**Hand-over after the customer visit: 150 g combat robot**

The customer is a hobby driver who enters club events in the 150 g class. He wants a small radio-controlled combat robot: two driven wheels, and a horizontal bar spinning out in front as its weapon. He needs one a year. It should be a middle-priced machine.

What he asks for:

- **Mass:** 150 g at most, ready to fight. This is the class limit.
- **Size:** it must fit his carrying case, 240 mm long, 170 mm wide and 45 mm high, with the weapon at any angle.
- **Weapon:** at least 12 J stored in the bar at the speed used in a bout.
- **Driving:** at least 0.8 m/s on a flat floor, and enough push to make the tyres slip.
- **Bout:** three minutes on one charge, with a tenth of the charge left.
- **Supply:** his chargers take two-cell lithium packs, 7.4 V, with a balance lead.
- **Pit stop:** 20 minutes to change the battery and a damaged weapon with hand tools.

The event's safety rules:

- Power goes on and off with the hand outside the weapon's path.
- A light shows that power is on.
- The weapon is mechanically locked whenever the robot is outside the arena.
- Wheels and weapon stop when the radio signal is lost.

It fights indoors in a closed arena, on a dusty floor, against robots of its own weight that also carry spinning weapons. Expect hard, sudden stops of the bar and blows from any side. He accepts damage, but a damaged battery is a fire risk and worries him most.

## Design

Positions are in millimetres: y runs back from the front wall of the body, z up from its underside.

**What has to be carried, and what has to be survived**

1. **Mass rules every choice.** The design mass is 145 g, which leaves 5 g for scatter in the prints, fuses, wire, solder, a stiffer frame and stronger battery guards. There is little to spare for armour.

2. **Three load cases.** The bar must hold 12 J. The tyres can push with at most 0.15 kg × 9.81 = 1.5 N at a friction of 1. And the bar will be stopped dead by an opponent, which no 150 g machine survives every time. So I plan for spares.

**The bar**

3. **150 long, 2 thick, 22 g.** Counted as a plain rod, at 7,800 rpm (817 rad/s) it holds ½ × (0.022 × 0.150² / 12) × 817² = 13.8 J. Energy goes with the cube of length, so a 120 bar of the same section holds 7 J at this speed and fails. The swept circle is 152 across and fits the 170 case.

4. **Titanium grade 5 (Ti-6Al-4V).** The same shape weighs 38 g in steel, which takes the robot to 161 g. In aluminium it weighs 13 g and holds about 8 J. Windows remove 27% of each arm; without them the bar weighs 30 g.

5. **The arm can bend.** At the innermost windows the plastic section modulus is 132 mm³ and the tooth is 63 away. An arm hinges at 880 MPa × 132 / 63 = 1,840 N; in grade 2, at 275 MPa, it does so at 580 N. A dead stop can exceed that, so the bar is a spare part held by one nut.

**Turning the bar**

6. **The bar sits directly on a 2204 outrunner.** A belt from a motor in the body needs another shaft and two bearings. At the weights of the motor's own (1.9 g each for the shaft and the pair), that is 3.8 g before pulleys, belt and housing, three quarters of the margin.

7. **A slow winding, 1,560 rpm per volt.** At the 11 A limit it gives 0.066 N m; a 2,300 winding gives 0.045. Air drag at 7,800 rpm should draw about 3.2 A, or 0.02 N m, against 0.033 rated. The throttle's end point is set to 85% for this speed.

8. **Friction drives the bar.** An M5 nut and two 15 washers clamp it to the motor's knurled seat, so it can slip in a hard hit. It turns anticlockwise from above, so drive and hits tend to tighten the nut.

**Holding the bar away from the body**

9. **An open frame of three struts, 3 thick.** Filling the two windows between the struts adds about 2,580 mm² × 3 mm of nylon, nearly 8 g.

10. **Two ribs along the centre strut.** They make it up to 9.4 deep and run on to the rear wall. Without them a hit can fold the nose up and the bar into the body. I estimate 1.25 N/mm at the weapon axis, still to be tested. At that, 10 N lifts the nose by 8, so a hard hit can still fold it; the stiffer frame must be worked out for this too.

11. **A hollow front wall.** The bar turns at z 24 to 26 and the lid's top is at 24.4, so they overlap in height. The axis is 78 ahead of the wall. A flat wall would leave 1.9 to the bar; hollowed to a radius of 83 it leaves 6.9, without a longer frame.

**Driving and standing**

12. **Two N20 gearmotors, 30:1, end to end behind the front wall.** At 500 rpm a 36 tyre runs at π × 0.036 × 500 / 60 = 0.94 m/s. Slipping both tyres takes at most 1.5 × 0.018 / 2 = 0.0135 N m each, against 0.025 at stall. The steady rating is 0.006, so long pushing matches must be avoided. How long a push they stand must be tested on a dusty floor, as dust can reach their gears and the weapon motor.

13. **A dome under the nose is the third foot.** It is 2.5 high and the weapon screws' heads are 1.65, so the heads clear the floor by about 1.

**Battery, boards and leads**

14. **The battery stands clear of the walls.** Walls are 1.2 and the floor 0.8, which a spinner can cut. The pack lies in its own bay, 10.9 or more inside every outer side face, on foam and under a strap. Under foam and strap a titanium plate, 35 × 20 × 0.5 and 1.6 g, covers the bay's 1.2 floor. A tooth like this bar's has a tip of 2 × 1.5, 7 round, and punches through the floor alone at about 7 × 1.2 × 30 MPa = 250 N. The plate adds 7 × 0.5 × 550 MPa = 1,925 N, just over what bends such an arm. But only foam backs it, so it bends first: from about 2π × 880 MPa × 0.5² / 4 = 345 N a tooth can dent it up into the pack. To stand 1,840 N it must be at least 0.5 × √(1,840 / 345) = 1.2 thick, 2.2 g more, which isn't in the model yet. A sharper or heavier tooth may still cut it, so its thickness must be proved on a dummy pack. From above only the lid's 0.8 skin covers the pack, 7.8 over it; a guard must be added there, at a mass to be worked out.

15. **The weapon controller lies in the centre strut's channel, under tape.** In the body it would compete with the battery and boards, and three phase leads would have to come back instead of a power pair and a signal pair. The price is that only tape and a heat-shrink sleeve cover it from above.

16. **A small FR4 board shares out the power.** It carries a screw switch, a lamp with its resistor, and fuses of 12 A and 2 A; resistor and fuses are not modelled. Peak draw is 11 + 2 × 0.6 = 12.2 A. The 250 mAh pack gives 11 A steadily and 22 A in bursts. Power leads are 22 AWG, the others 28 AWG, and none crosses a moving joint.

17. **Safety.** The hex key enters through the rear wall, 58 from the bar's nearest reach, and the lamp shows beside it. The lamp is fed from between the switch and the two fuses, as behind the 2 A fuse it would go dark with the weapon still live. Its own 470 Ω resistor holds it to (8.4 − 2.1) / 470 = 13 mA, of the 20 it can take. A 3 mm pit pin through a window of the bar locks it to the nose. Receiver and controller are bought with failsafe.

**Making one robot**

- Chassis, lid and hubs: PA12 powder printing. It needs no tool, allows thin ribs and sleeves, and is tough across its layers.
- Bar: laser cut in one setting for balance, bore reamed, edges tumbled.
- Motor plate: laser cut from 1 mm aluminium 6061-T6.
- Battery plate: laser cut from titanium, 0.5 mm as drawn, edges smoothed.
- Tyres: silicone poured round the hubs in a small mould.
- Drive board: etched FR4, 0.8 thick. Battery pads: cut from adhesive foam.
- Bought: motors, controller, receiver, battery, switch, lamp, resistor, fuses, connectors, strap, tape, label, pit pin and fasteners.

**Assembly**

1. Lower each gearmotor inboard of its sleeve, slide it outward and fit the two face screws.
2. Glue the wheels onto the D shafts.
3. Screw the weapon motor down from below, through the motor plate.
4. Slide the drive board into its grooved blocks and screw it down. Stick the receiver in place.
5. Lay in the controller, solder the weapon motor's leads to it and plug up. With the battery connected for the test and the bar off, try radio, current limit and failsafe, then unplug it and tape.
6. Fit battery plate, pads, battery and strap, plug in with the switch off, and fit the lid.
7. Fit bar, washers and nut, then pin the bar.

**Service:** the battery is behind two lid screws and a strap. A wheel is pushed off with a pin through its hub, and it must come off before a gearmotor can.

**Check against the brief**

| Target | Verdict |
|---|---|
| 150 g | To be tested: 145 g before fuses, wire, solder, stiffer frame and battery guards, for which 5 g is left |
| 240 × 170 × 45 | Met: 211 × 152 × 39, bar at its worst angle |
| 12 J | Missed by estimate: whirl may limit it to 5.7 J; 13.8 J at 7,800 rpm needs the stiffer frame |
| 0.8 m/s | Met: 0.94 m/s, free running; at 0.8 m/s 2 × 0.025 × (1 − 0.8 / 0.94) / 0.018 = 0.4 N is left for drag, over a quarter of the weight |
| Tyres slip | Met, for short pushes |
| Three minutes, a tenth left | To be tested: about three quarters of a charge used |
| Two-cell pack with balance lead | Met: 2S, 7.4 V, three-pin XH balance plug |
| 20-minute pit stop | To be tested: the bar is held by one nut, but a new weapon motor's three leads must be soldered before the event |
| Battery kept from damage | Missed by estimate: 0.5 titanium plate below, which a hard hit may dent into the pack, and only the lid above; 10.9 inside the side faces. Stronger guards are to be tested on a dummy pack |
| Switch, light, lock | Met, with a 3 mm pin that stays in the bar outside the arena, and a lamp that stays lit if a fuse blows |
| Stop on lost signal | To be tested before the bar goes on |
| Middle price | Not costed: bought parts, prints and cut titanium must still be priced |

**Weak spots**

- The bar may begin to whirl near 5,000 rpm on so thin a frame, by estimate. There it holds only 5.7 J. For whirl to begin a fifth above 7,800 rpm, the frame must become at least (1.2 × 7,800 / 5,000)² = 3.5 times as stiff, at a mass to be worked out. The first run-up goes in steps, in a closed arena.
- Nothing supports the shaft above the bar. The upper bearing sees (22 − 3.4) / 6 = 3.1 times any side load, so a hard hit can ruin the motor. Carry a spare, already soldered to a second controller with its plugs, and set and tried like the first.

**Not yet fit to fight: frame and battery guards**

The model below still lacks the stiffer frame, the thicker battery plate and the guard over the pack. These and the guards' test on a dummy pack hold up its release.

design.py (build123d, millimetres) builds the pieces and their assembly, and ends with product, the parts list, where each made piece names the folder of its shop programs. Its other words: bodies: what moves as one, the first standing still; joins: how the copies of a body hold; joints: a tree, each at 0 in the pose drawn; stops: copies that meet at the end of a range; couples: gears, screws, belts and cables; rolls: how it runs on the floor; cables: drawn only; order: each copy with the way it comes from, and how far; show: about six seconds of the product at work; along: threaded on before the wire is fixed; in_place: wound, tied or threaded where it sits; yearly: how many are made in a year; spec: the ratings, loads, sizes and flows of such a product; drives: what moves each axis; tools: tool points with their payload; unit: two parts of one bought reducer or screw. Part 1 of 2:

FILE: design.py
"""Mini Toombstone: a 150 g combat robot with two driven wheels and a horizontal spinning bar."""
import math
from collections import namedtuple

from build123d import *


# Chassis coordinates: x across (+x is the robot's left), y back from the front wall, z up from the underside.

# Box and lid
BOX_W, BOX_D, WALL_H = 108, 54, 22.4
WALL, FLOOR, RIB_T = 1.2, 0.8, 1
SWEEP_R, BLEND_R = 83, 15  # hollow in the front wall, about the weapon axis, and its blend into the flats
SLOT_W, SLOT_TOP, SLOT_FLARE_Z, SLOT_R = 6.5, 11, 12, 3  # way for the weapon leads
LID_T = 2
LIP_T, LIP_H, LIP_PLAY, LIP_LONG, LIP_SHORT = 0.8, 1.4, 0.3, 94, 18  # lips that locate the lid and back the top of each wall
LID_SKIN, LID_RIM = 0.8, WALL + LIP_PLAY + LIP_T  # the lid is recessed inside
CLEAR_D, LID_INSET = 2.4, 2.3
LID_NOTCH_W, LID_NOTCH_D = 1.2, 3
LID_HOLES = [(side * (BOX_W / 2 - LID_INSET), y) for side in (1, -1) for y in (LID_INSET, BOX_D - LID_INSET)]
LABEL_W, LABEL_D, LABEL_T, LABEL_AT = 28.5, 22, 0.1, (-5.5, 32.5)
SCREW_D, PILOT_D, BOSS_D = 2.2, 1.75, 4.6  # thread-forming screws and their bosses
LID_PILOT, BOARD_PILOT, POST_D, LID_PAD_R = 9, 6.5, 4, 3.9  # pilot depths, corner posts and the lid's pads over them
LEAD_IN = 0.3

# Frame
FRAME_T, NOSE_Y, NOSE_W, NOSE_R = 3, -94, 19, 4
STRUT_W, SPINE_W, WINDOW_R = 8.5, 18, 3.5
WEAPON_Y = -78
TROUGH_W, TROUGH_Z, TROUGH_Y, TROUGH_RAMP = 12.4, 1.2, (-44, 0), 6  # under the tape the centre strut is a channel, which holds the weapon controller
KEEL_T, KEEL_H = 1.4, 2.2  # the channel's two ribs run on to the rear wall, so that a hit can't fold the nose up and the bar into the box
KEEL_TOP = [(-46, FRAME_T), (-22, 6.6), (26, 6.6), (BOX_D - WALL, 2.4)]  # y and z along the top of each rib
KEEL_UNDER = [(-67, 0), (-63, -1.8), (-30, -KEEL_H), (-15, -KEEL_H), (4, -3), (14, -3), (46, 0)]  # and along its underside
WEAPON_HOLE = 3.4  # for the motor's M3 screws
PLATE_T, PLATE_D, PLATE_ARM, PLATE_R, PLATE_PLAY = 1, 14, 7.6, 1, 0.2  # spreads the load of those screws under the nose
SKID_Y, SKID_H, SKID_R = -89.5, 2.5, 4  # dome under the nose, the robot's third foot
LOCK_HOLE, LOCK_TURN = 2.9, 145  # grips the 3 mm pin that locks the bar by its first square window outside the arena

# Wheels
AXLE_Y, AXLE_Z = 9.5, 13.2
TYRE_D, TYRE_W, TYRE_EDGE, TYRE_SKIN, TYRE_LIP_D = 36, 8, 1.2, 0.8, 21
WHEEL_X = 56  # inner face
HUB_W = TYRE_W - TYRE_SKIN
HUB_OPEN_D, HUB_RIM_D, HUB_BOSS_D = 20, 28, 7
HUB_RIM_T, HUB_FACE_T, HUB_SPOKE_T = 1.2, 1, 3  # the spokes deepen from the rim to the boss's whole length
SPOKES, SPOKE_W = 3, 3.2
KEYS, KEY_H, KEY_W = 18, 1.5, 2  # teeth that key the tyre
KEY_GROOVE = 1.2  # round the teeth; it keeps the tyre from peeling sideways
HUB_PLAY, KNOCK_OUT = 0.1, 2  # room for the glue on the D shaft; the hole vents it, and a pin through the hole pushes the wheel off

# N20 gearmotor, 10 x 12 section with a 3 mm D shaft
N20_W, N20_H, N20_GEARS, N20_CAN, N20_TAG = 12, 10, 9, 15, 3
N20_SHAFT, N20_FLAT, N20_SHAFT_L = 3, 2.5, 9.3  # the length counts from the gearbox face
N20_BOSS, N20_BOSS_H, N20_SCREW, N20_APART, N20_TAGS = 4, 0.8, 1.6, 9, 8
N20_PLATES = [(-1.5, 0), (-6, -5.2), (-N20_GEARS, -8.2)]
MODULE, PIN_D, PIN_LINE, UNIT_PLAY = 0.15, 0.8, 40, 0.06
STAGES = [(16, 31), (14, 33), (13, 35), (14, 34)]  # pinion and wheel, 29.86 : 1 in all
STAGE_Z = [(-8.1, -6.1), (-5.1, -4.3), (-4.2, -3.3), (-3.2, -1.6)]
PIN_X = [MODULE * sum(STAGES[0]) / 2, 0, -MODULE * sum(STAGES[2]) / 2]  # axes of the three cluster gears along the pins' line
MOTOR_SEAT, BOSS_HOLE, FACE_HOLE = 1.6, 4.2, 1.9  # side wall under the gearbox, with its holes for the N20's boss and screws
MOTOR_X = BOX_W / 2 - MOTOR_SEAT

# Gearmotor cradle: a sleeve round the gearbox, which keeps wires out of the gears, and a fork under the tail
CRADLE_W, CRADLE_TOP, CRADLE_X = N20_H + 0.4, AXLE_Z + N20_W / 2 + 0.2, 31
SLEEVE_L, SLEEVE_SLIT = N20_GEARS + 0.5, N20_SHAFT + 0.4  # the shaft drops through the slit

# Weapon motor: 2204 outrunner, heights from its mounting face
BELL_D, BELL_Z, RING_H, RIM_H, RIM_W = 27.9, 4, 8.8, 1.4, 2.2
BELL_SPOKES, BELL_SPOKE_W, BELL_SPOKE_T, BELL_RISE, BELL_TURN = 6, 1.4, 1.8, 4, -25
RIM_LUG = 1.2  # lugs inside the rim, one between each two magnets
SEAT_D, SEAT_Z = 11, 21
STUD_D, STUD_TOP, STUD_BORE = 5, 33, 2.6
BASE_D, BASE_T, BASE_TURN = 25.6, 3, 45
BASE_HOLES = [(8, 0), (-8, 0), (0, 9.5), (0, -9.5)]  # M3 on the 16 x 19 cross of drone motors
TUBE_D, SHAFT_D, RELIEF_D = 10.2, 4, 7.5
COLLAR_D, COLLAR_H = 6.8, 1  # on the shaft, under the bell: the nut draws against it
BEARING_D, BEARING_W, BEARING_RING, BEARING_Z = 9, 4, 5.6, (1.4, 7.4)  # 684 bearings
CLIP_D, CLIP_GROOVE, CLIP_T = 7, 3.2, 0.6  # DIN 6799
STATOR_D, STATOR_H, STATOR_Z, SLOTS, TOOTH_W = 22, 4, 6.4, 12, 1.4
COIL_R0, COIL_R1, COIL_T, COIL_END = 6.4, 10, 0.9, 1.4
POLES, MAGNET_T, MAGNET_H, MAGNET_ARC, AIR_GAP = 14, 1.6, 6, 21, 0.2

# Bar: two arms, each set off to its trailing side
BAR_L, BAR_T, ARM_W, ARM_OFF, TOOTH = 150, 2, 22, 2.5, 5
BAR_TURN, BAR_CORNER, TOOTH_LAND = 19, 0.5, 1.5
BAR_BORE = 5.1  # reamed, to centre on the M5 shaft
PITCH, SQUARE, SQUARES, FIRST_SQUARE = 15, 4.5, 4, 18.25
ROW_H, ROW_SLOPE, ROW_FROM, ROW_TO = 5.5, 3.2, 11, 70
WASHER_D, WASHER_BORE, WASHER_T, WASHERS = 15, 5.3, 1.2, 2  # DIN 9021 M5
NUT_AF, NUT_H, NUT_TURN = 8, 4, -11  # DIN 934 M5

# Weapon controller under the tape
ESC_W, ESC_L, ESC_H, ESC_Y, ESC_SLEEVE = 12, 22, 3.8, -19, 0.3
ESC_BOARD, ESC_PAD_PITCH = 1.2, 3.6

# Tape: y, left and right edge, left and right shoulder, slant, and whether the turn goes round the strut
TAPE_T, PLEAT_R = 0.3, 0.7
TAPE_TURNS = [
    (-48, -8.4, 8.2, 5.2, 5.4, 0, False), (-40, -8.6, 8.6, 5.6, 6.6, 8, False), (-32.4, -8.8, 8.8, 7, 8, 12, False),
    (-32, -9.4, 8.8, 11.5, 8.6, 12, False), (-31, -10.4, 8.8, 13, 9, 12, False), (-27.5, -10, 8.8, 13.6, 9.2, 12, False),
    (-26.6, -9.4, 9.4, 9.4, 9, 12, True), (-22.5, -9.4, 9.8, 8.8, 9.8, 12, True),
    (-22.2, -9.6, 9.5, 9.4, 10.4, 12, True), (-17.5, -9.4, 9.4, 8.8, 10, 12, True),
    (-17.2, -8.9, 8.8, 8.6, 9.4, 12, False), (-12, -8.8, 8.6, 8.6, 10, 4, False),
    (-11.6, -8.9, 8.8, 9, 10.6, 4, False), (-6, -8.7, 8.6, 9.4, 10.6, -8, False),
    (-5.6, -8.6, 8.4, 9.2, 10, -8, False), (-0.5, -8.6, 8.4, 9.2, 9.8, -8, False),
    (0, -8.8, 8.7, 9.8, 10.4, -8, False), (4.4, -8.5, 8.4, 10, 10.2, 0, False)]
TAPE_PLEATS = [  # from the tip of each fold to its mouth
    ((6.8, -11, 9.2), (8.6, -12.8, 4)), ((7.3, -9.6, 8.6), (8.6, -7.6, 3.8)), ((6.8, -4, 8.3), (8.4, -3.3, 4)),
    ((5, -14.5, 9.3), (1.4, -17.8, 9.3)), ((0.1, -31.9, 8.8), (-5.2, -33, 11.1)), ((3.5, -30, 8.8), (5.9, -27.1, 8.2))]
TAPE_ROOM = [(-49, -5, 5, 4.6), (-40, -6, 6, 5), (-33, -6.8, 6.6, 6.2), (-30, -7.4, 7.4, 7), (-8, -7.2, 7.4, 7.8), (5, -7, 7, 8.4)]

# Drive board and what stands on it, in the board's coordinates
BOARD_W, BOARD_D, BOARD_T, BOARD_R, BOARD_PLAY = 46, 16, 0.8, 1, 0.2
BOARD_AT = (22, BOX_D - WALL - BOARD_PLAY - BOARD_D / 2, 9.2)
TONGUE_W, TONGUE_D = 15, 3  # carries the battery socket forward, where its plug has a finger's room on both sides
BOARD_HOLES = [(-19.5, -5), (20, 1)]
BOARD_CLIPS, CLIP_W, CLIP_LAP = (-13.5, 17), 3, 1.2  # grooved blocks on the rear wall, into which the board slides
Bullet = namedtuple("Bullet", "wide high pitch nose wall pin hole cup socket plug face")  # the last three: length of each body, and from the socket's face to its pins
XT = Bullet(10, 5.2, 5, 6, 0.5, 2, 1.9, 3.5, 9, 6, 13.1)  # Amass XT30, for the battery
BT = Bullet(6.3, 3.1, 3, 4.5, 0.4, 1, 1.3, 2.5, 3, 7, 5)  # BT2.0, for the weapon controller
XT_TAB, XT_TAB_PITCH, XT_TAB_AHEAD = 1, 11, 10  # solder tabs that hold the XT30's housing down
BATTERY_SOCKET_AT, WEAPON_SOCKET_AT = (-8.5, 1), (14, BT.face - BOARD_D / 2)  # both face forward
Series = namedtuple("Series", "pitch ends deep high plug_high wall pin hole off")
ZH = Series(1.5, 3, 3.5, 4.5, 5.6, 0.4, 0.5, 0.73, 0.45)  # JST ZH
PH = Series(2, 3.9, 4.5, 6, 8, 0.5, 0.5, 0.75, 0.55)  # JST PH
XH = Series(2.5, 4.9, 5.75, 7, 9.8, 0.8, 0.64, 0.95, 0.525)  # JST XH
JST = {"receiver": (PH, 2), "right": (ZH, 2), "signal": (ZH, 3), "left": (ZH, 2), "balance": (XH, 3)}  # series and ways
SUPPLY_AT = (-19.5, 4)  # socket for the receiver's supply
SWITCH_AT, SWITCH_SIZE, SWITCH_PINS, SWITCH_PIN_D = (3.5, -1.6), (6.5, 12, 7.5), 7.6, 2
SWITCH_AXIS_Z, SWITCH_SCREW, SWITCH_PITCH, SWITCH_TURNS = 4.4, 2.5, 0.45, 2
LAMP_AT, LAMP_Z, LAMP_D, LAMP_L = (-8.5, 5), 2, 3, 4.2  # a 3 mm LED, whose dome stands out of the rear wall
LAMP_FLANGE, LAMP_FLANGE_T, LAMP_PINS, LAMP_PIN_D = 3.8, 1, 2.54, 0.9
KEY_HOLE, LAMP_HOLE = 3.4, 3.3
LEG = 2.4  # solder pins below the board's top

# Battery, flat in a bay of its own that stands clear of all outer walls
BATTERY_SIZE, BATTERY_Y = (35, 20, 13), 27.5
BAY_PLAY, BAY_H, BAY_FLOOR = 0.5, 13, 1.2
GUARD_T, GUARD_R = 0.5, 1  # titanium plate on the bay's floor, as large as the pack, against a spinner from below
GUARD_TOP = BAY_FLOOR + GUARD_T
BAY_SIZE = (BATTERY_SIZE[0] + 2 * BAY_PLAY, BATTERY_SIZE[1] + 2 * BAY_PLAY)
BATTERY_AT = (-TROUGH_W / 2 - KEEL_T - BAY_SIZE[0] / 2, BATTERY_Y)
PAD_SIZE, PAD_T, PAD_R, PAD_SQUEEZE, PAD_APART = (10, 18), 1.5, 1, 0.4, 22  # soft foam under the pack, squeezed by the strap
BATTERY_Z = GUARD_TOP + PAD_T - PAD_SQUEEZE
STRAP_W, STRAP_T, STRAP_Z, STRAP_R, STRAP_LAP = 8, 0.8, BATTERY_Z - 0.1, 2, 18  # hook and loop, through a slot in each side of the bay
BALANCE_X = -8.5  # the balance lead lies on the pack, under the strap

# Receiver with the wheels' two speed controllers, on foam tape behind the battery
RECEIVER_SIZE, RECEIVER_AT, NEST_PLAY = (23, 12, 2.6), (-20, 46.4), 0.25
RECEIVER_SOCKETS = {"right": (7, -1), "signal": (2, -1), "left": (-3, -1)}

POWER_WIRE, THIN_WIRE = 1.4, 0.9  # 22 and 28 AWG

UP = (Align.CENTER, Align.CENTER, Align.MIN)
DOWN = (Align.CENTER, Align.CENTER, Align.MAX)


def turned(x, y, degrees):
    a = math.radians(degrees)
    return x * math.cos(a) - y * math.sin(a), x * math.sin(a) + y * math.cos(a)


def on_board(x, y, z=0):
    """A point over the board's top face, in chassis coordinates."""
    return BOARD_AT[0] + x, BOARD_AT[1] + y, BOARD_AT[2] + BOARD_T + z


WEAPON_SCREWS = [(u, WEAPON_Y + v) for u, v in (turned(x, y, BASE_TURN) for x, y in BASE_HOLES)]
BUTTON_D, BUTTON_H, BUTTON_TOP = 5.7, 1.65, 2.3  # ISO 7380 M3


# ---------------------------------------------------------------- made pieces

def box_outline(wall=0):
    """The box's plan, or the room inside a wall of that thickness."""
    with BuildSketch() as outline:
        with Locations((0, BOX_D / 2)):
            Rectangle(BOX_W - 2 * wall, BOX_D - 2 * wall)
        with Locations((0, WEAPON_Y)):
            Circle(SWEEP_R + wall, mode=Mode.SUBTRACT)
        fillet(outline.vertices().sort_by_distance((0, 0))[:2], BLEND_R - wall)
    return outline.sketch


def frame_outline():
    lean = math.atan2((BOX_W - NOSE_W) / 2, -NOSE_Y)
    corner = BOX_W / 2 - STRUT_W / math.cos(lean)
    with BuildSketch() as window:
        Polygon((SPINE_W / 2, 0), (SPINE_W / 2, (SPINE_W / 2 - corner) / math.tan(lean)), (corner, 0), align=None)
        fillet(window.vertices(), WINDOW_R)
        mirror(about=Plane.YZ)
    with BuildSketch() as frame:
        Polygon((-BOX_W / 2, 0), (-NOSE_W / 2, NOSE_Y), (NOSE_W / 2, NOSE_Y), (BOX_W / 2, 0), align=None)
        fillet(frame.vertices().group_by(Axis.Y)[0], NOSE_R)
        add(window.sketch, mode=Mode.SUBTRACT)
        Rectangle(BOX_W, BOX_D, align=(Align.CENTER, Align.MIN))
    return frame.sketch


def plate_outline(play=0):
    """A disc with an arm to each of the weapon motor's screws, in the motor's coordinates."""
    with BuildSketch() as outline:
        Circle(PLATE_D / 2 + play)
        for x, y in BASE_HOLES[::2]:
            SlotCenterPoint((0, 0), (x, y), PLATE_ARM + 2 * play)
        fillet([v for v in outline.vertices() if math.isclose(math.hypot(v.X, v.Y), PLATE_D / 2 + play, abs_tol=0.01)], PLATE_R - play)
    return outline.sketch


def keel_ribs():
    with BuildPart() as ribs:
        with BuildSketch(Plane.YZ.offset(TROUGH_W / 2)):
            Polygon(*KEEL_UNDER, (KEEL_TOP[-1][0], 0), *KEEL_TOP[::-1], (KEEL_UNDER[0][0], FRAME_T), align=None)
        extrude(amount=KEEL_T)
        mirror(about=Plane.YZ)
    return ribs.part


def make_chassis():
    frame, outline, inside, ribs, plate = frame_outline(), box_outline(), box_outline(WALL), keel_ribs(), plate_outline(PLATE_PLAY)
    with BuildPart() as chassis:
        extrude(frame, FRAME_T)
        extrude(outline, WALL_H)
        with BuildSketch(Plane.XY.offset(FLOOR)):
            add(inside)
            with Locations(*LID_HOLES):
                Rectangle(BOSS_D, POST_D, mode=Mode.SUBTRACT)  # corner posts for the lid screws
        extrude(amount=WALL_H, mode=Mode.SUBTRACT)
        extrude(Pos(0, 0, FLOOR) * inside, WALL_H - LID_PILOT - WALL - FLOOR, mode=Mode.SUBTRACT)  # they end under their pilots
        with BuildSketch(Plane.XZ) as slot:
            Polygon((0, FRAME_T), (SLOT_W / 2, FRAME_T), (SLOT_W / 2, SLOT_FLARE_Z), (SLOT_TOP / 2, WALL_H),
                    (SLOT_TOP, WALL_H), (SLOT_TOP, WALL_H + LID_T), (0, WALL_H + LID_T), align=None)
            fillet([v for v in slot.vertices() if SLOT_FLARE_Z <= v.Y <= WALL_H and v.X < SLOT_TOP], SLOT_R)
            mirror(about=Plane.YZ)
        extrude(amount=-AXLE_Y, mode=Mode.SUBTRACT)

        # Centre strut: a channel between two ribs
        with BuildSketch(Plane.YZ):
            Polygon((TROUGH_Y[0], FRAME_T), (TROUGH_Y[0] + TROUGH_RAMP, TROUGH_Z), (TROUGH_Y[1] - TROUGH_RAMP, TROUGH_Z), (TROUGH_Y[1], FRAME_T), align=None)
        extrude(amount=TROUGH_W / 2, both=True, mode=Mode.SUBTRACT)
        add(ribs)

        # Gearmotor cradles: the sleeve with its saddle, the fork, and a seat on the wall
        for side in (1, -1):
            with BuildSketch(Plane.YZ.offset(side * MOTOR_X)):
                with Locations((AXLE_Y, 0)):
                    Rectangle(CRADLE_W + 2 * RIB_T, CRADLE_TOP + RIB_T, align=(Align.CENTER, Align.MIN))
                    Rectangle(CRADLE_W, CRADLE_TOP, align=(Align.CENTER, Align.MIN), mode=Mode.SUBTRACT)
                    Rectangle(SLEEVE_SLIT, WALL_H, align=(Align.CENTER, Align.MIN), mode=Mode.SUBTRACT)
            extrude(amount=-side * SLEEVE_L)
            with Locations((side * (MOTOR_X - SLEEVE_L + RIB_T / 2), AXLE_Y), (side * CRADLE_X, AXLE_Y)):
                Box(RIB_T, CRADLE_W, AXLE_Z - N20_W / 2, align=UP)
            with Locations((side * CRADLE_X, AXLE_Y)), GridLocations(0, CRADLE_W + RIB_T, 1, 2):
                Box(RIB_T, RIB_T, AXLE_Z, align=UP)
            with Locations((side * (MOTOR_X + MOTOR_SEAT / 2), AXLE_Y)):
                Box(MOTOR_SEAT, CRADLE_W + 2 * RIB_T, WALL_H, align=UP)
            with Locations(Plane((side * MOTOR_X, AXLE_Y, AXLE_Z), x_dir=(0, 0, 1), z_dir=(-side, 0, 0))):
                CounterSinkHole(BOSS_HOLE / 2, BOSS_HOLE / 2 + LEAD_IN, MOTOR_SEAT + 1, 90)
                with GridLocations(N20_APART, 0, 2, 1):
                    Cylinder(FACE_HOLE / 2, MOTOR_SEAT, align=DOWN, mode=Mode.SUBTRACT)

        # Battery bay, with the slots for its strap
        with Locations(BATTERY_AT):
            Box(BAY_SIZE[0] + 2 * RIB_T, BAY_SIZE[1] + 2 * RIB_T, BAY_H, align=UP)
        with Locations((*BATTERY_AT, BAY_FLOOR)):
            Box(*BAY_SIZE, BAY_H, align=UP, mode=Mode.SUBTRACT)
        with Locations((*BATTERY_AT, GUARD_TOP)):
            Box(STRAP_W + 2 * BAY_PLAY, BAY_SIZE[1] + 2 * RIB_T, STRAP_Z - GUARD_TOP, align=UP, mode=Mode.SUBTRACT)

        # Posts and grooved blocks for the board, nest for the receiver
        with Locations(*[on_board(*p)[:2] for p in BOARD_HOLES]):
            Cylinder(BOSS_D / 2, BOARD_AT[2], align=UP)
        under, over = BOARD_AT[2], BOARD_AT[2] + BOARD_T + BOARD_PLAY
        for x in BOARD_CLIPS:
            with BuildSketch(Plane((on_board(x, 0)[0], BOX_D - WALL, 0), x_dir=(0, -1, 0), z_dir=(-1, 0, 0))):
                Polygon((0, under), (0, under - 2 * RIB_T), (CLIP_LAP, under - RIB_T), (CLIP_LAP, under - LEAD_IN), (CLIP_LAP - LEAD_IN, under), align=None)
                Polygon((0, over), (CLIP_LAP - LEAD_IN, over), (CLIP_LAP, over + LEAD_IN), (CLIP_LAP, over + RIB_T), (0, over + 2 * RIB_T), align=None)
            extrude(amount=CLIP_W / 2, both=True)
        with Locations((RECEIVER_AT[0], BOX_D - WALL)), GridLocations(RECEIVER_SIZE[0] + 2 * NEST_PLAY + RIB_T, 0, 2, 1):
            Box(RIB_T, RECEIVER_SIZE[1], FLOOR + RIB_T, align=(Align.CENTER, Align.MAX, Align.MIN))

        # Lead-ins at the mouths of bay and sleeves
        mouths = [(Plane((*BATTERY_AT, BAY_H)), BAY_SIZE)]
        mouths += [(Plane((side * (MOTOR_X - SLEEVE_L), AXLE_Y, AXLE_Z), x_dir=(0, 1, 0), z_dir=(-side, 0, 0)), (CRADLE_W, N20_W)) for side in (1, -1)]
        for mouth, size in mouths:
            with BuildSketch(mouth):
                Rectangle(size[0] + 2 * LEAD_IN, size[1] + 2 * LEAD_IN)
            extrude(amount=-LEAD_IN, taper=45, mode=Mode.SUBTRACT)

        # Pilot holes, each with its lead-in
        pilots = [((x, y, WALL_H), LID_PILOT) for x, y in LID_HOLES] + [(on_board(x, y, -BOARD_T), BOARD_PILOT) for x, y in BOARD_HOLES]
        for at, depth in pilots:
            with Locations(at):
                Cylinder(PILOT_D / 2, depth, align=DOWN, mode=Mode.SUBTRACT)
                Cone(PILOT_D / 2, PILOT_D / 2 + LEAD_IN, LEAD_IN, align=DOWN, mode=Mode.SUBTRACT)

        # Nose: the weapon motor's seat with the plate's pocket under it, the socket of the weapon lock, and the skid
        with BuildSketch():
            with Locations(*WEAPON_SCREWS):
                Circle(WEAPON_HOLE / 2)
            with Locations((0, WEAPON_Y)):
                Circle(RELIEF_D / 2)
                with PolarLocations(math.hypot(FIRST_SQUARE, ARM_OFF), 1, LOCK_TURN):
                    Circle(LOCK_HOLE / 2)
        extrude(amount=FRAME_T, mode=Mode.SUBTRACT)
        with BuildSketch():
            with Locations((0, WEAPON_Y)):
                add(plate, rotation=BASE_TURN)
        extrude(amount=PLATE_T, mode=Mode.SUBTRACT)
        with BuildSketch(Plane.XZ.offset(-SKID_Y)):
            with Locations((0, SKID_R - SKID_H)):
                Circle(SKID_R)
            Rectangle(SKID_R, SKID_R, align=(Align.MIN, Align.MAX), mode=Mode.INTERSECT)
        revolve(axis=Axis((0, SKID_Y, 0), (0, 0, 1)))

        # The hex key and the lamp pass the rear wall, outside the bar's sweep
        for at, z, d in ((SWITCH_AT, SWITCH_AXIS_Z, KEY_HOLE), (LAMP_AT, LAMP_Z, LAMP_HOLE)):
            with Locations(Plane.XZ.offset(WALL - BOX_D)), Locations(on_board(*at, z)[::2]):
                CounterSinkHole(d / 2, d / 2 + LEAD_IN, WALL, 90)
    return chassis.part


def make_lid():
    outline, inside, lip = box_outline(), box_outline(LID_RIM), box_outline(WALL + LIP_PLAY)
    notch_at = (0, WEAPON_Y + SWEEP_R)
    with BuildPart() as lid:
        extrude(outline, LID_T)
        with BuildSketch():
            add(inside)
            with Locations(*LID_HOLES, notch_at):
                Circle(LID_PAD_R, mode=Mode.SUBTRACT)
        extrude(amount=LID_T - LID_SKIN, mode=Mode.SUBTRACT)
        with BuildSketch():
            with Locations(*LID_HOLES):
                Circle(CLEAR_D / 2)
            with Locations(notch_at):
                SlotOverall(2 * LID_NOTCH_D, LID_NOTCH_W, rotation=90)
        extrude(amount=LID_T, mode=Mode.SUBTRACT)
        with BuildSketch():
            with Locations((0, BOX_D / 2)):
                Rectangle(LIP_LONG, BOX_D)
                Rectangle(BOX_W, LIP_SHORT)
            add(lip, mode=Mode.INTERSECT)
            add(inside, mode=Mode.SUBTRACT)
            with Locations(notch_at):
                Rectangle(SLOT_TOP, SLOT_TOP, mode=Mode.SUBTRACT)
        extrude(amount=-LIP_H)
        tips = [e for e in lid.edges().group_by(Axis.Z)[0] if e.length > 2 * LIP_T]
        chamfer([e for e in tips if not inside.is_inside((e.center().X, e.center().Y, 0))], LEAD_IN)
    return lid.part


def make_motor_plate():
    outline = plate_outline()
    with BuildPart() as plate:
        with BuildSketch():
            add(outline)
            Circle(RELIEF_D / 2, mode=Mode.SUBTRACT)
            with Locations(*BASE_HOLES):
                Circle(WEAPON_HOLE / 2, mode=Mode.SUBTRACT)
        extrude(amount=PLATE_T)
    return plate.part


def hub_blank():
    """The hub's outside, which the tyre is cast round: a drum with a ring of grooved teeth."""
    tip = HUB_RIM_D / 2 + KEY_H
    with BuildPart() as blank:
        with BuildSketch():
            Circle(HUB_RIM_D / 2)
            with PolarLocations(HUB_RIM_D / 2, KEYS):
                Rectangle(2 * KEY_H, KEY_W)
        extrude(amount=HUB_W)
        with BuildSketch(Plane.XZ):
            with Locations((tip, HUB_W / 2)):
                Polygon((-KEY_GROOVE, 0), (KEY_GROOVE, -2 * KEY_GROOVE), (KEY_GROOVE, 2 * KEY_GROOVE), align=None)
        revolve(axis=Axis.Z, mode=Mode.SUBTRACT)
    return blank.part


def make_hub():
    blank = hub_blank()
    bore, depth, rim = (N20_SHAFT + HUB_PLAY) / 2, MOTOR_X + N20_SHAFT_L - WHEEL_X, HUB_RIM_D / 2 - HUB_RIM_T / 2
    with BuildPart() as spoke:
        with BuildSketch(Plane.XZ):
            Polygon((0, 0), (HUB_BOSS_D / 2, 0), (rim, HUB_W - HUB_SPOKE_T), (rim, HUB_W), (0, HUB_W), align=None)
        extrude(amount=SPOKE_W / 2, both=True)
    with BuildPart() as hub:
        add(blank)
        Cylinder(HUB_RIM_D / 2 - HUB_RIM_T, HUB_W - HUB_FACE_T, align=UP, mode=Mode.SUBTRACT)
        Cylinder(HUB_OPEN_D / 2, HUB_W, align=UP, mode=Mode.SUBTRACT)
        with PolarLocations(0, SPOKES, 90):
            add(spoke.part)
        Cylinder(HUB_BOSS_D / 2, HUB_W, align=UP)
        with BuildSketch():  # D bore for the N20 shaft, whose end stops the hub clear of the face screws
            Circle(bore)
            with Locations((0, N20_FLAT + HUB_PLAY - bore)):
                Rectangle(N20_SHAFT, N20_SHAFT, align=(Align.CENTER, Align.MIN), mode=Mode.SUBTRACT)
        extrude(amount=depth, mode=Mode.SUBTRACT)
        Hole(KNOCK_OUT / 2)
        Cone(bore + LEAD_IN, 0, bore + LEAD_IN, align=UP, mode=Mode.SUBTRACT)
    return hub.part


def tyre_blank():
    with BuildPart() as blank:
        Cylinder(TYRE_D / 2, TYRE_W, align=UP)
        fillet(blank.edges().filter_by(GeomType.CIRCLE), TYRE_EDGE)
        Cylinder(TYRE_LIP_D / 2, TYRE_W, align=UP, mode=Mode.SUBTRACT)
    return blank.part


def make_tyre():
    blank, hub = tyre_blank(), hub_blank()
    with BuildPart() as tyre:
        add(blank)
        add(hub, mode=Mode.SUBTRACT)
    return tyre.part


def bar_outline():
    lead, trail = ARM_W / 2 - ARM_OFF, ARM_W / 2 + ARM_OFF
    arm = [(0, -trail), (BAR_L / 2, -trail), (BAR_L / 2, lead + TOOTH), (BAR_L / 2 - TOOTH_LAND, lead + TOOTH), (BAR_L / 2 - TOOTH_LAND - TOOTH, lead), (2 * ARM_OFF, lead)]
    with BuildSketch() as outline:
        Polygon(*arm, *[(-x, -y) for x, y in arm], align=None)
        fillet(outline.vertices(), BAR_CORNER)
    return outline.sketch


def bar_windows():
    """The fourteen windows of each arm: a row of squares between two rows of trapezoids."""
    half, near, far = (PITCH - SQUARE) / 2, SQUARE / 2, SQUARE / 2 + ROW_H
    side = [(half - ROW_SLOPE, near), (half, near + ROW_SLOPE), (half, far)]
    with BuildSketch() as arm:
        with Locations(*[(FIRST_SQUARE + (k - 0.5) * PITCH, 0) for k in range(SQUARES + 1)]):
            Polygon(*side, *[(-x, y) for x, y in side[::-1]], align=None)
        mirror(about=Plane.XZ)
        with Locations((ROW_FROM, 0)):
            Rectangle(ROW_TO - ROW_FROM, ARM_W, align=(Align.MIN, Align.CENTER), mode=Mode.INTERSECT)
        with Locations(*[(FIRST_SQUARE + k * PITCH, 0) for k in range(SQUARES)]):
            Rectangle(SQUARE, SQUARE)
        fillet(arm.vertices(), BAR_CORNER)
    with BuildSketch() as windows:
        with PolarLocations(ARM_OFF, 2, -90):
            add(arm.sketch, rotation=90)
    return windows.sketch


def make_bar():
    outline, windows = bar_outline(), bar_windows()
    with BuildPart() as bar:
        extrude(outline, BAR_T)
        extrude(windows, BAR_T, mode=Mode.SUBTRACT)
        with Locations(Rot(180, 0, 0)):
            CounterSinkHole(BAR_BORE / 2, BAR_BORE / 2 + LEAD_IN, counter_sink_angle=90)
    return bar.part


def jst_pins(name):
    """The pins of a JST socket or plug about its middle; their row runs along y."""
    series, ways = JST[name]
    return [(0, (k - (ways - 1) / 2) * series.pitch) for k in range(ways)]


def board_outline():
    with BuildSketch() as outline:
        Rectangle(BOARD_W, BOARD_D)
        with Locations((BATTERY_SOCKET_AT[0], -BOARD_D / 2)):
            Rectangle(TONGUE_W, TONGUE_D, align=(Align.CENTER, Align.MAX))
        fillet(outline.vertices(), BOARD_R)
    return outline.sketch


def make_drive_board():
    outline = board_outline()
    with BuildPart() as board:
        with BuildSketch():
            add(outline)
            with Locations(*BOARD_HOLES):
                Circle(CLEAR_D / 2, mode=Mode.SUBTRACT)
            for at, kind in ((BATTERY_SOCKET_AT, XT), (WEAPON_SOCKET_AT, BT)):
                with Locations(at), GridLocations(kind.pitch, 0, 2, 1):
                    Circle(kind.hole / 2, mode=Mode.SUBTRACT)
            with Locations(BATTERY_SOCKET_AT), Locations((0, -XT_TAB_AHEAD)), GridLocations(XT_TAB_PITCH, 0, 2, 1):
                Circle(XT_TAB / 2, mode=Mode.SUBTRACT)
            with Locations(SWITCH_AT), GridLocations(0, SWITCH_PINS, 1, 2):
                Circle(SWITCH_PIN_D / 2, mode=Mode.SUBTRACT)
            with Locations(LAMP_AT), GridLocations(LAMP_PINS, 0, 2, 1):
                Circle(LAMP_PIN_D / 2, mode=Mode.SUBTRACT)
            with Locations(SUPPLY_AT), Locations(*jst_pins("receiver")):
                Circle(PH.hole / 2, mode=Mode.SUBTRACT)
        extrude(amount=BOARD_T)
    return board.part


def make_battery_plate():
    with BuildPart() as plate:
        with BuildSketch():
            RectangleRounded(*BATTERY_SIZE[:2], GUARD_R)
        extrude(amount=GUARD_T)
    return plate.part


def make_battery_pad():
    with BuildPart() as pad:
        with BuildSketch():
            RectangleRounded(*PAD_SIZE, PAD_R)
        extrude(amount=PAD_T)
    return pad.part


# ---------------------------------------------------------------- weapon motor, bought

def make_motor_base():
    with BuildPart() as base:
        with BuildSketch():
            Circle(BASE_D / 2)
            with PolarLocations(BASE_D / 2, 4, 45):
                Circle(4.6, mode=Mode.SUBTRACT)  # open between the four arms; the leads leave here
        extrude(amount=BASE_T)
        fillet(base.edges().filter_by(Axis.Z), 0.5)
        Cylinder(TUBE_D / 2, BEARING_Z[1] + BEARING_W, align=UP)
        Cylinder(BEARING_D / 2, BEARING_Z[0] + BEARING_W, align=UP, mode=Mode.SUBTRACT)
        with Locations((0, 0, BEARING_Z[1])):
            Cylinder(BEARING_D / 2, BEARING_W, align=UP, mode=Mode.SUBTRACT)
        Hole(BEARING_D / 2 - 0.5)  # shoulder between the bearings
        with Locations(*BASE_HOLES):
            Hole(3 / 2)
    return base.part


def make_motor_stator():
    with BuildPart() as stator:
        with BuildSketch():
            Circle(STATOR_D / 2)
            Circle(COIL_R1 + 0.2, mode=Mode.SUBTRACT)
            with PolarLocations(STATOR_D / 2, SLOTS, 180 / SLOTS):
                Rectangle(3, 1.4, mode=Mode.SUBTRACT)  # slot mouths between the pole shoes
            with PolarLocations(0, SLOTS):
                Rectangle(STATOR_D / 2 - 0.3, TOOTH_W, align=(Align.MIN, Align.CENTER))
            Circle(COIL_R0 - 0.2)
            Circle(TUBE_D / 2, mode=Mode.SUBTRACT)
        extrude(amount=STATOR_H)
    return stator.part


def make_motor_windings():
    with BuildPart() as coil:
        with BuildSketch(Plane.YZ.offset(COIL_R0)):
            with Locations((0, STATOR_H / 2)):
                RectangleRounded(TOOTH_W + 2 * COIL_T, STATOR_H + 2 * COIL_END, COIL_END)
                Rectangle(TOOTH_W, STATOR_H, mode=Mode.SUBTRACT)
        extrude(amount=COIL_R1 - COIL_R0)
    with BuildPart() as windings:
        with PolarLocations(0, SLOTS):
            add(coil.part)
        with BuildSketch(Plane.XY.offset(-0.3)):  # the wire that runs from coil to coil
            Circle(COIL_R0 + 0.4)
            Circle(COIL_R0 - 0.4, mode=Mode.SUBTRACT)
        extrude(amount=-0.6)
    return windings.part


def make_bearing_outer():
    """Outer ring of a 684 bearing, with its balls and shields."""
    with BuildPart() as ring:
        Cylinder(BEARING_D / 2, BEARING_W, align=UP)
        Hole(BEARING_RING / 2 + 0.05)
        with Locations((0, 0, 0), (0, 0, BEARING_W)):
            Cylinder(BEARING_D / 2 - 0.7, 0.6, mode=Mode.SUBTRACT)
    return ring.part


def make_bearing_inner():
    with BuildPart() as ring:
        Cylinder(BEARING_RING / 2, BEARING_W, align=UP)
        Hole(SHAFT_D / 2)
    return ring.part


def make_motor_magnet():
    with BuildPart() as magnet:
        with BuildSketch(Plane.XZ):
            with Locations((STATOR_D / 2 + AIR_GAP, 0)):
                Rectangle(MAGNET_T, MAGNET_H, align=(Align.MIN, Align.CENTER))
        revolve(axis=Axis.Z, revolution_arc=MAGNET_ARC)
    return magnet.part


def make_motor_ring():
    with BuildPart() as ring:
        Cylinder(BELL_D / 2, RING_H, align=UP)
        Hole(STATOR_D / 2 + AIR_GAP + MAGNET_T)
    return ring.part


def make_motor_bell():
    rim_z, r, foot = BELL_Z + RING_H, BELL_D / 2, BEARING_Z[1] + BEARING_W + COLLAR_H
    top = rim_z + RIM_H
    with BuildPart() as bell:
        with BuildSketch(Plane.XZ):  # a shallow cone from the rim up to the seat
            Polygon((r, rim_z), (r, top - 0.8), (r - 0.8, top), (r - RIM_W, top), (SEAT_D / 2, top + BELL_RISE), (SEAT_D / 2, SEAT_Z),
                    (STUD_D / 2, SEAT_Z), (STUD_D / 2, foot), (COLLAR_D / 2, foot), (COLLAR_D / 2, top),
                    (SEAT_D / 2, top + BELL_RISE - BELL_SPOKE_T), (r - RIM_W, rim_z), align=None)
        revolve(axis=Axis.Z)
        with BuildSketch() as vents:
            Circle(r - RIM_W - 0.1)
            Circle(SEAT_D / 2 + 0.3, mode=Mode.SUBTRACT)
            with PolarLocations(0, BELL_SPOKES):
                Rectangle(r, BELL_SPOKE_W, align=(Align.MIN, Align.CENTER), mode=Mode.SUBTRACT)
            fillet(vents.vertices(), 0.8)
        extrude(amount=SEAT_Z, mode=Mode.SUBTRACT)
        with BuildSketch(Plane.XY.offset(rim_z)):
            with PolarLocations(r - RIM_W, POLES, (MAGNET_ARC + 360 / POLES) / 2 - BELL_TURN):
                Rectangle(2 * RIM_LUG, RIM_LUG)
        extrude(amount=RIM_H - 0.4)
        with Locations((0, 0, SEAT_Z)), PolarLocations(SEAT_D / 2, 18):
            Box(4, 0.5, 0.4, mode=Mode.SUBTRACT)  # the knurled seat grips the bar
    return bell.part


def make_motor_shaft():
    with BuildPart() as shaft:
        with Locations((0, 0, 0.2)):
            Cylinder(SHAFT_D / 2, SEAT_Z, align=UP)
        with Locations((0, 0, BEARING_Z[1] + BEARING_W)):
            Cylinder(COLLAR_D / 2, COLLAR_H, align=UP)
            Cylinder(STUD_D / 2, STUD_TOP - BEARING_Z[1] - BEARING_W, align=UP)
        chamfer(shaft.edges().sort_by(Axis.Z)[-1], 0.5)
        with BuildSketch(Plane.XY.offset(BEARING_Z[0])):
            Circle(SHAFT_D)
            Circle(CLIP_GROOVE / 2, mode=Mode.SUBTRACT)
        extrude(amount=-CLIP_T, mode=Mode.SUBTRACT)
        with Locations((0, 0, STUD_TOP)):
            Cylinder(STUD_BORE / 2, STUD_TOP - BEARING_Z[1] - BEARING_W, align=DOWN, mode=Mode.SUBTRACT)
    return shaft.part


def make_shaft_clip():
    with BuildPart() as clip:
        with BuildSketch():
            Circle(CLIP_D / 2)
            Circle(CLIP_GROOVE / 2, mode=Mode.SUBTRACT)
            Rectangle(CLIP_D, CLIP_GROOVE - 0.5, align=(Align.MIN, Align.CENTER), mode=Mode.SUBTRACT)
        extrude(amount=CLIP_T)
    return clip.part


# ---------------------------------------------------------------- N20 gearmotor, bought; its face lies on z = 0

def gear_outline(teeth, phase=0):
    """A tooth points along phase."""
    r, points = MODULE * teeth / 2, []
    flank = [(r - 1.25 * MODULE, 0.75 * MODULE), (r, 0.65 * MODULE), (r + MODULE, 0.2 * MODULE)]
    for k in range(teeth):
        points += [turned(x, y, phase + 360 * k / teeth) for x, y in [(x, -y) for x, y in flank] + flank[::-1]]
    with BuildSketch() as outline:
        Polygon(*points, align=None)
    return outline.sketch


def make_gearbox():
    pins = [turned(x, 0, PIN_LINE) for x in (PIN_X[0], PIN_X[2])]
    with BuildPart() as box:
        for low, high in N20_PLATES:
            with BuildSketch(Plane.XY.offset(low)):
                RectangleRounded(N20_W, N20_H, 0.5)
            extrude(amount=high - low)
        with Locations((*pins[0], N20_PLATES[1][0])):
            Cylinder(1.35, 0.8, align=UP, mode=Mode.SUBTRACT)  # the first cluster gear reaches through the middle plate
        with Locations(*pins):
            Cylinder(PIN_D / 2, N20_GEARS, align=DOWN)
        with Locations((4.5, -3.5), (-4.5, 3.5)):
            Cylinder(1, N20_GEARS, align=DOWN)  # posts
        Cylinder(N20_BOSS / 2, N20_BOSS_H, align=UP)
        Cylinder((N20_SHAFT + UNIT_PLAY) / 2, 4, mode=Mode.SUBTRACT)  # plain bush of the output shaft
        Hole((1 + UNIT_PLAY) / 2)
        with GridLocations(N20_APART, 0, 2, 1):
            Cylinder(N20_SCREW / 2, 4, mode=Mode.SUBTRACT)
    return box.part


def make_gearmotor_can():
    end = -N20_GEARS - N20_CAN
    with BuildPart() as can:
        with BuildSketch(Plane.XY.offset(end)):
            Circle(N20_W / 2)
            Rectangle(N20_W + 1, N20_H, mode=Mode.INTERSECT)
        extrude(amount=N20_CAN)
        with Locations((0, 0, end)):
            Cylinder(2.5, 1, align=DOWN)  # rear bearing
            with GridLocations(N20_TAGS, 0, 2, 1):
                Box(0.3, 1.5, N20_TAG, align=DOWN)  # terminals
        with Locations((0, 0, end + 1)):
            Cylinder(4.1, N20_CAN - 2, align=UP, mode=Mode.SUBTRACT)  # room between the magnets
        Hole((1 + UNIT_PLAY) / 2)
    return can.part


def make_gearmotor_armature():
    end, pinion = -N20_GEARS - N20_CAN, gear_outline(STAGES[0][0])
    with BuildPart() as armature:
        with Locations((0, 0, end - 0.8)):
            Cylinder(1 / 2, STAGE_Z[0][0] - end + 1, align=UP)
        with Locations((0, 0, end + 1.1)):
            Cylinder(1.1, N20_CAN - 2.2, align=UP)  # commutator and spacer
        with BuildSketch(Plane.XY.offset(end + 5)):
            Circle(3.9)
            with PolarLocations(3, 3):
                Rectangle(2.6, 1.1, mode=Mode.SUBTRACT)  # slots between the three poles
        extrude(amount=7.5)
        extrude(Pos(0, 0, STAGE_Z[0][0]) * pinion, STAGE_Z[0][1] - STAGE_Z[0][0])
    return armature.part


def cluster_gear(stage, phase, bore):
    """The wheel of one stage and the pinion of the next."""
    wheel, pinion = gear_outline(STAGES[stage][1], phase), gear_outline(STAGES[stage + 1][0], phase)
    (low, high), top = STAGE_Z[stage], STAGE_Z[stage + 1][1]
    with BuildPart() as gear:
        extrude(Pos(0, 0, low) * wheel, high - low)
        extrude(Pos(0, 0, high) * pinion, top - high)
        Hole((bore + UNIT_PLAY) / 2)
    return gear.part


def make_first_gear():
    return cluster_gear(0, 0, PIN_D)


def make_second_gear():
    return cluster_gear(1, 180, 1)


def make_third_gear():
    return cluster_gear(2, 180, PIN_D)


def make_output_shaft():
    teeth, (low, high) = STAGES[3][1], STAGE_Z[3]
    wheel = gear_outline(teeth, PIN_LINE + 180 / teeth)
    with BuildPart() as shaft:
        with Locations((0, 0, high)):
            Cylinder(N20_SHAFT / 2, N20_SHAFT_L - high, align=UP)
        chamfer(shaft.edges().sort_by(Axis.Z)[-1], LEAD_IN)
        with Locations((0, N20_FLAT - N20_SHAFT / 2, N20_BOSS_H + 0.2)):
            Box(N20_SHAFT, N20_SHAFT, N20_SHAFT_L, align=(Align.CENTER, Align.MIN, Align.MIN), mode=Mode.SUBTRACT)
        extrude(Pos(0, 0, low) * wheel, high - low)
        with Locations((0, 0, low)):
            Cylinder(1 / 2, low - N20_PLATES[1][0], align=DOWN)  # journal in the middle plate
    return shaft.part


# ---------------------------------------------------------------- electrics, bought

def make_weapon_controller():
    with BuildPart() as board:
        with Locations((0, 0, ESC_SLEEVE)):
            Box(ESC_W - 2 * ESC_SLEEVE, ESC_L, ESC_BOARD, align=UP)
        with Locations((0, -3.5, ESC_SLEEVE + ESC_BOARD)), GridLocations(ESC_PAD_PITCH, 4, 3, 2):
            Box(3, 3, 1, align=UP)  # six transistors
        with Locations((0, 5, ESC_SLEEVE + ESC_BOARD)), GridLocations(2 * ESC_PAD_PITCH, 0, 2, 1):
            Box(2.5, 3.2, ESC_H - 2 * ESC_SLEEVE - ESC_BOARD, align=UP)  # capacitors
        with Locations((0, 4, ESC_SLEEVE + ESC_BOARD)):
            Box(3, 3, 0.8, align=UP)  # processor
    return board.part


def make_controller_sleeve():
    """Heat-shrink tube, drawn down onto the board at both ends; the solder pads stay bare."""
    end, shoulder, neck = ESC_L / 2 - 2, ESC_L / 2 - 3.6, ESC_BOARD + 2 * ESC_SLEEVE
    with BuildPart() as sleeve:
        for inset, mode in ((0, Mode.ADD), (ESC_SLEEVE, Mode.SUBTRACT)):
            with BuildSketch(Plane.YZ):
                Polygon((0, inset), (end, inset), (end, neck - inset), (shoulder, ESC_H - inset), (0, ESC_H - inset), align=None)
                mirror(about=Plane.YZ)
            extrude(amount=ESC_W / 2 - inset, both=True, mode=mode)
    return sleeve.part


def tape_section(y, x0, x1, left, right, slant, low, belly):
    """The outline of the bundle across the strut: from the height low up over both shoulders, and by belly further down round the ribs."""
    w, plane = x1 - x0, Plane(origin=(0, y, 0), x_dir=(*turned(1, 0, slant), 0), z_dir=(*turned(0, -1, slant), 0))
    half = lambda top: FRAME_T + 0.55 * (top - FRAME_T)
    foot = FRAME_T + 0.1
    with BuildSketch(plane) as section:
        with BuildLine():
            Spline((x0, foot), (x0 + 0.03 * w, half(left)), (x0 + 0.2 * w, left - 0.3), (x0 + 0.5 * w, min(left, right) + 0.3),
                   (x1 - 0.2 * w, right - 0.3), (x1 - 0.03 * w, half(right)), (x1, foot))
            Polyline((x1, foot), (x1, low), (x1 - 0.07 * w, low - belly), (x0 + 0.07 * w, low - belly), (x0, low), (x0, foot))
        make_face()
    return section.sketch


def make_tape():
    wound, laid = (-TAPE_T, KEEL_H), (FRAME_T / 2, TAPE_T)
    turns = [tape_section(*row[:6], *(wound if row[6] else laid)) for row in TAPE_TURNS]
    room = [tape_section(y, x0, x1, top, top, 0, *laid) for y, x0, x1, top in TAPE_ROOM]
    ribs = keel_ribs()
    with BuildPart() as tape:
        loft(turns, ruled=True)
        for tip, mouth in TAPE_PLEATS:
            with Locations(Plane(tip, z_dir=Vector(mouth) - Vector(tip))):
                Cone(TAPE_T / 2, PLEAT_R, math.dist(tip, mouth), align=UP)
        loft(room, ruled=True, mode=Mode.SUBTRACT)
        Box(SPINE_W, -2 * NOSE_Y, FRAME_T, align=UP, mode=Mode.SUBTRACT)
        Box(TROUGH_W, -2 * NOSE_Y, KEEL_H, align=DOWN, mode=Mode.SUBTRACT)
        add(ribs, mode=Mode.SUBTRACT)
    return tape.part


def bullet_section(kind, inset, minus):
    """Section of a power connector, mating along x; the round side marks minus and keys the pair."""
    with BuildSketch(Plane.YZ) as section:
        with Locations((0, kind.high / 2)):
            Rectangle(kind.wide - 2 * inset, kind.high - 2 * inset)
        fillet([v for v in section.vertices() if v.X * minus > 0], 0.4 * kind.high - inset)
    return section.sketch


def bullet_housing(kind, male, length, minus):
    """Mating face at x = 0, body toward +x. The male's shell takes the female's nose."""
    outer, inner, nose = (bullet_section(kind, inset, minus) for inset in (0, kind.wall, kind.wall + UNIT_PLAY / 2))
    with BuildPart() as housing:
        extrude(outer, length)
        if male:
            extrude(inner, kind.nose, mode=Mode.SUBTRACT)
        else:
            extrude(nose, -kind.nose)
        with Locations(Plane.YZ), Locations((0, kind.high / 2)), GridLocations(kind.pitch, 0, 2, 1):
            if male:
                with Locations((0, 0, 1)):
                    Cylinder(kind.pin / 2, kind.nose - 1, align=UP)
            else:
                Cylinder(kind.pin / 2, kind.nose, align=DOWN, mode=Mode.SUBTRACT)
    return housing.part


def bullet_socket(kind, male):
    housing, leg = bullet_housing(kind, male, kind.socket, 1 if male else -1), kind.hole - 0.3
    with BuildPart() as socket:
        add(housing)
        with Locations((kind.socket, 0, kind.high / 2)), GridLocations(0, kind.pitch, 1, 2):
            Box(kind.face - kind.socket + leg / 2, leg, leg, align=(Align.MIN, Align.CENTER, Align.CENTER))
        with Locations((kind.face, 0, -LEG)), GridLocations(0, kind.pitch, 1, 2):
            Cylinder(leg / 2, LEG + kind.high / 2, align=UP)
        if kind is XT:
            with Locations((XT.face - XT_TAB_AHEAD, 0, 0)):
                with GridLocations(0, XT_TAB_PITCH - 0.2, 1, 2):
                    Box(2, 1.4, 1.5, align=UP)
                with GridLocations(0, XT_TAB_PITCH, 1, 2):
                    Cylinder(0.4, LEG, align=DOWN)
    return socket.part


def bullet_plug(kind, male):
    housing = bullet_housing(kind, male, kind.plug, -1 if male else 1)
    with BuildPart() as plug:
        add(housing)
        with Locations(Plane.YZ.offset(kind.plug)), Locations((0, kind.high / 2)), GridLocations(kind.pitch, 0, 2, 1):
            Cylinder(kind.pin / 2 + 0.4, kind.cup, align=UP)  # sleeved solder cups
    return plug.part


def make_battery_socket():
    return bullet_socket(XT, True)


def make_battery_plug():
    return bullet_plug(XT, False)


def make_weapon_socket():
    return bullet_socket(BT, False)


def make_weapon_plug():
    return bullet_plug(BT, True)


def jst_socket(name):
    """The pins stand off the middle, which keys the plug."""
    series, ways = JST[name]
    width = (ways - 1) * series.pitch + series.ends
    with BuildPart() as socket:
        with Locations((series.off, 0, 0)):
            Box(series.deep, width, series.high, align=UP)
        with Locations((series.off, 0, 1)):
            Box(series.deep - 2 * series.wall, width - 2 * series.wall, series.high, align=UP, mode=Mode.SUBTRACT)
        with Locations((0, 0, -LEG)), Locations(*jst_pins(name)):
            Cylinder(series.pin / 2, LEG + series.high - 1, align=UP)
    return socket.part


def jst_plug(name):
    series, ways = JST[name]
    width, deep = (ways - 1) * series.pitch + series.ends, series.deep - 2 * series.wall
    with BuildPart() as plug:
        with Locations((series.off, 0, 1)):
            Box(deep - UNIT_PLAY, width - 2 * series.wall - UNIT_PLAY, series.high - 1, align=UP)
        with Locations((series.off, 0, series.high)):
            Box(deep, width, series.plug_high - series.high, align=UP)  # grip
        with Locations(*jst_pins(name)):
            Cylinder(series.pin / 2, series.high, align=UP, mode=Mode.SUBTRACT)
    return plug.part

def make_motor_socket():
    return jst_socket("left")


def make_motor_plug():
    return jst_plug("left")


def make_signal_socket():
    return jst_socket("signal")


def make_signal_plug():
    return jst_plug("signal")


def make_receiver_socket():
    return jst_socket("receiver")


def make_receiver_plug():
    return jst_plug("receiver")


def make_balance_plug():
    return jst_plug("balance")


def make_switch_body():
    with BuildPart() as body:
        Box(*SWITCH_SIZE, align=UP)
        chamfer(body.edges().filter_by(Axis.Y).group_by(Axis.Z)[-1], 0.8)
        with GridLocations(0, SWITCH_PINS, 1, 2):
            Cylinder(SWITCH_PIN_D / 2 - 0.1, LEG, align=DOWN)
        with Locations(Plane.XZ), Locations((0, SWITCH_AXIS_Z)):
            Cylinder(SWITCH_SCREW / 2, SWITCH_SIZE[1], mode=Mode.SUBTRACT)
    return body.part


def make_switch_screw():
    """Its head bridges the contacts when it is screwed home."""
    with BuildPart() as screw:
        Cylinder(4.5 / 2, 2.5, align=UP)
        Cylinder(SWITCH_SCREW / 2, 8, align=DOWN)
        with BuildSketch(Plane.XY.offset(2.5)):
            RegularPolygon(1, 6, major_radius=False)
        extrude(amount=-1.4, mode=Mode.SUBTRACT)
    return screw.part


def make_lamp():
    """Its legs are bent down behind the flange, which lies level with the board's rear edge."""
    flange = BOARD_D / 2 - LAMP_AT[1] - LAMP_FLANGE_T
    with BuildPart() as lamp:
        with Locations(Plane((0, flange, LAMP_Z), z_dir=(0, 1, 0))):
            Cylinder(LAMP_D / 2, LAMP_FLANGE_T + LAMP_L, align=UP)
            fillet(lamp.edges().sort_by(Axis.Y)[-1], LAMP_D / 2 - 0.1)
            Cylinder(LAMP_FLANGE / 2, LAMP_FLANGE_T, align=UP)
        with Locations((0, 0, LAMP_Z)), GridLocations(LAMP_PINS, 0, 2, 1):
            Box(0.5, 0.5, LAMP_Z + LEG, align=DOWN)
            with Locations((0, -0.25, 0)):
                Box(0.5, flange + 0.5, 0.5, align=(Align.CENTER, Align.MIN, Align.CENTER))
    return lamp.part


def make_battery():
    with BuildPart() as pack:
        Box(*BATTERY_SIZE, align=UP)
        fillet(pack.edges().filter_by(Axis.X), 1.5)
    return pack.part


def make_battery_strap():
    wide, high = BAY_SIZE[1] + 2 * RIB_T, BATTERY_Z + BATTERY_SIZE[2] - STRAP_Z
    with BuildSketch() as inside:
        Rectangle(wide, high, align=(Align.CENTER, Align.MIN))
        fillet(inside.vertices().group_by(Axis.Y)[-1], STRAP_R)
        with Locations((0, high)):
            Trapezoid(4 * XH.pitch, THIN_WIRE + 0.1, 30, align=(Align.CENTER, Align.MIN))
    with BuildPart() as strap:
        with BuildSketch(Plane.YZ):
            offset(inside.sketch, 2 * STRAP_T)
            with Locations((0, high)):
                Rectangle(STRAP_LAP, high, align=(Align.CENTER, Align.MIN), mode=Mode.INTERSECT)  # where the ends overlap
            add(offset(inside.sketch, STRAP_T, mode=Mode.PRIVATE))
            add(inside.sketch, mode=Mode.SUBTRACT)
        extrude(amount=STRAP_W / 2, both=True)
    return strap.part


def make_receiver():
    """The board on its foam tape, with radio chip, two bridges and a ceramic aerial; the sockets are soldered into its holes."""
    with BuildPart() as receiver:
        Box(*RECEIVER_SIZE, align=UP)
        with Locations((0, 0, RECEIVER_SIZE[2])):
            with Locations((-7, 2)):
                Box(4, 4, 0.9, align=UP)
            with Locations((1, 4)), GridLocations(4, 0, 2, 1):
                Box(2, 2, 0.8, align=UP)
            with Locations((-10.3, -1)):
                Box(1.6, 7, 1.2, align=UP)
        for name, at in RECEIVER_SOCKETS.items():
            with Locations(at), Locations(*jst_pins(name)):
                Hole(ZH.hole / 2)
    return receiver.part


def make_label():
    with BuildPart() as label:
        with BuildSketch():
            RectangleRounded(LABEL_W, LABEL_D, 0.8)
        extrude(amount=LABEL_T)
    return label.part


# ---------------------------------------------------------------- fasteners, bought

def cross_recess(head, top):
    with BuildPart() as recess:
        with Locations((0, 0, top)):
            Cone(0.08 * head, 0.3 * head, 0.22 * head, align=DOWN)
        with BuildSketch(Plane.XY.offset(top)):
            Rectangle(head, 0.13 * head)
            Rectangle(0.13 * head, head)
        extrude(amount=-head, mode=Mode.INTERSECT)
    return recess.part


def pan_screw(d, length, head, high, point, tip):
    recess = cross_recess(head, high)
    with BuildPart() as screw:
        Cylinder(head / 2, high, align=UP)
        fillet(screw.edges().sort_by(Axis.Z)[-1], 0.55 * high)
        Cylinder(d / 2, length - point, align=DOWN)
        with Locations((0, 0, -length)):
            Cone(tip / 2, d / 2, point, align=UP)
        add(recess, mode=Mode.SUBTRACT)
    return screw.part


def make_face_screw():
    return pan_screw(N20_SCREW, 3, 3.2, 1.3, 0.2, 1.2)


def make_tapping_screw():
    return pan_screw(SCREW_D, 6.5, 4.2, 1.8, 1.8, 0.4)


def make_lid_screw():
    recess = cross_recess(2 * SCREW_D, 0)
    with BuildPart() as screw:
        with BuildSketch(Plane.XZ):
            Polygon((0, 0), (0, -10), (0.1, -10), (SCREW_D / 2, -7.4), (SCREW_D / 2, -SCREW_D / 2), (SCREW_D, 0), align=None)
        revolve(axis=Axis.Z)
        add(recess, mode=Mode.SUBTRACT)
    return screw.part


def make_weapon_screw():
    with BuildPart() as screw:
        with BuildSketch(Plane.XZ):
            with BuildLine():
                Polyline((BUTTON_TOP / 2, BUTTON_H), (0, BUTTON_H), (0, -6), (1.15, -6), (1.5, -5.65), (1.5, 0), (BUTTON_D / 2, 0), (BUTTON_D / 2, 0.3))
                RadiusArc((BUTTON_D / 2, 0.3), (BUTTON_TOP / 2, BUTTON_H), -3)
            make_face()
        revolve(axis=Axis.Z)
        with BuildSketch(Plane.XY.offset(BUTTON_H)):
            RegularPolygon(0.98, 6, major_radius=False)
        extrude(amount=-1.1, mode=Mode.SUBTRACT)
    return screw.part


def make_washer():
    with BuildPart() as washer:
        Cylinder(WASHER_D / 2, WASHER_T, align=UP)
        fillet(washer.edges().sort_by(Axis.Z)[-1], 0.25)
        Hole(WASHER_BORE / 2)
    return washer.part


def make_nut():
    with BuildPart() as nut:
        with BuildSketch(Plane.XZ):
            Polygon((STUD_D / 2, 0), (NUT_AF / 2 - 0.1, 0), (NUT_AF / 2 + 0.9, 0.6), (NUT_AF / 2 + 0.9, NUT_H - 0.6), (NUT_AF / 2 - 0.1, NUT_H), (STUD_D / 2, NUT_H), align=None)
        revolve(axis=Axis.Z)
        with BuildSketch():
            RegularPolygon(NUT_AF / 2, 6, major_radius=False)
        extrude(amount=NUT_H, mode=Mode.INTERSECT)
    return nut.part


# ---------------------------------------------------------------- places

# The robot stands on its tyres and on the skid.
SKID_AHEAD, SKID_BELOW = AXLE_Y - SKID_Y, AXLE_Z + SKID_H - SKID_R  # from the axle to the centre of the skid's dome
LEAN = math.degrees(math.asin((TYRE_D / 2 - SKID_R) / math.hypot(SKID_AHEAD, SKID_BELOW)) - math.atan2(SKID_BELOW, SKID_AHEAD))
BODY = Pos(0, AXLE_Y, TYRE_D / 2) * Rot(LEAN, 0, 0) * Pos(0, -AXLE_Y, -AXLE_Z)
LID = BODY * Pos(0, 0, WALL_H)
STATOR = BODY * Pos(0, WEAPON_Y, FRAME_T) * Rot(0, 0, BASE_TURN)
ROTOR = BODY * Pos(0, WEAPON_Y, FRAME_T) * Rot(0, 0, BAR_TURN)
SIDES = {"left": 1, "right": -1}
GEARMOTORS = [BODY * Pos(side * MOTOR_X, AXLE_Y, AXLE_Z) * Rot(0, side * 90, 0) for side in SIDES.values()]
WHEELS = [at * Pos(0, 0, WHEEL_X - MOTOR_X) for at in GEARMOTORS]
BOARD = BODY * Pos(on_board(0, 0))
BATTERY_MOUTH = on_board(BATTERY_SOCKET_AT[0], BATTERY_SOCKET_AT[1] - XT.face)
WEAPON_MOUTH = on_board(WEAPON_SOCKET_AT[0], WEAPON_SOCKET_AT[1] - BT.face)
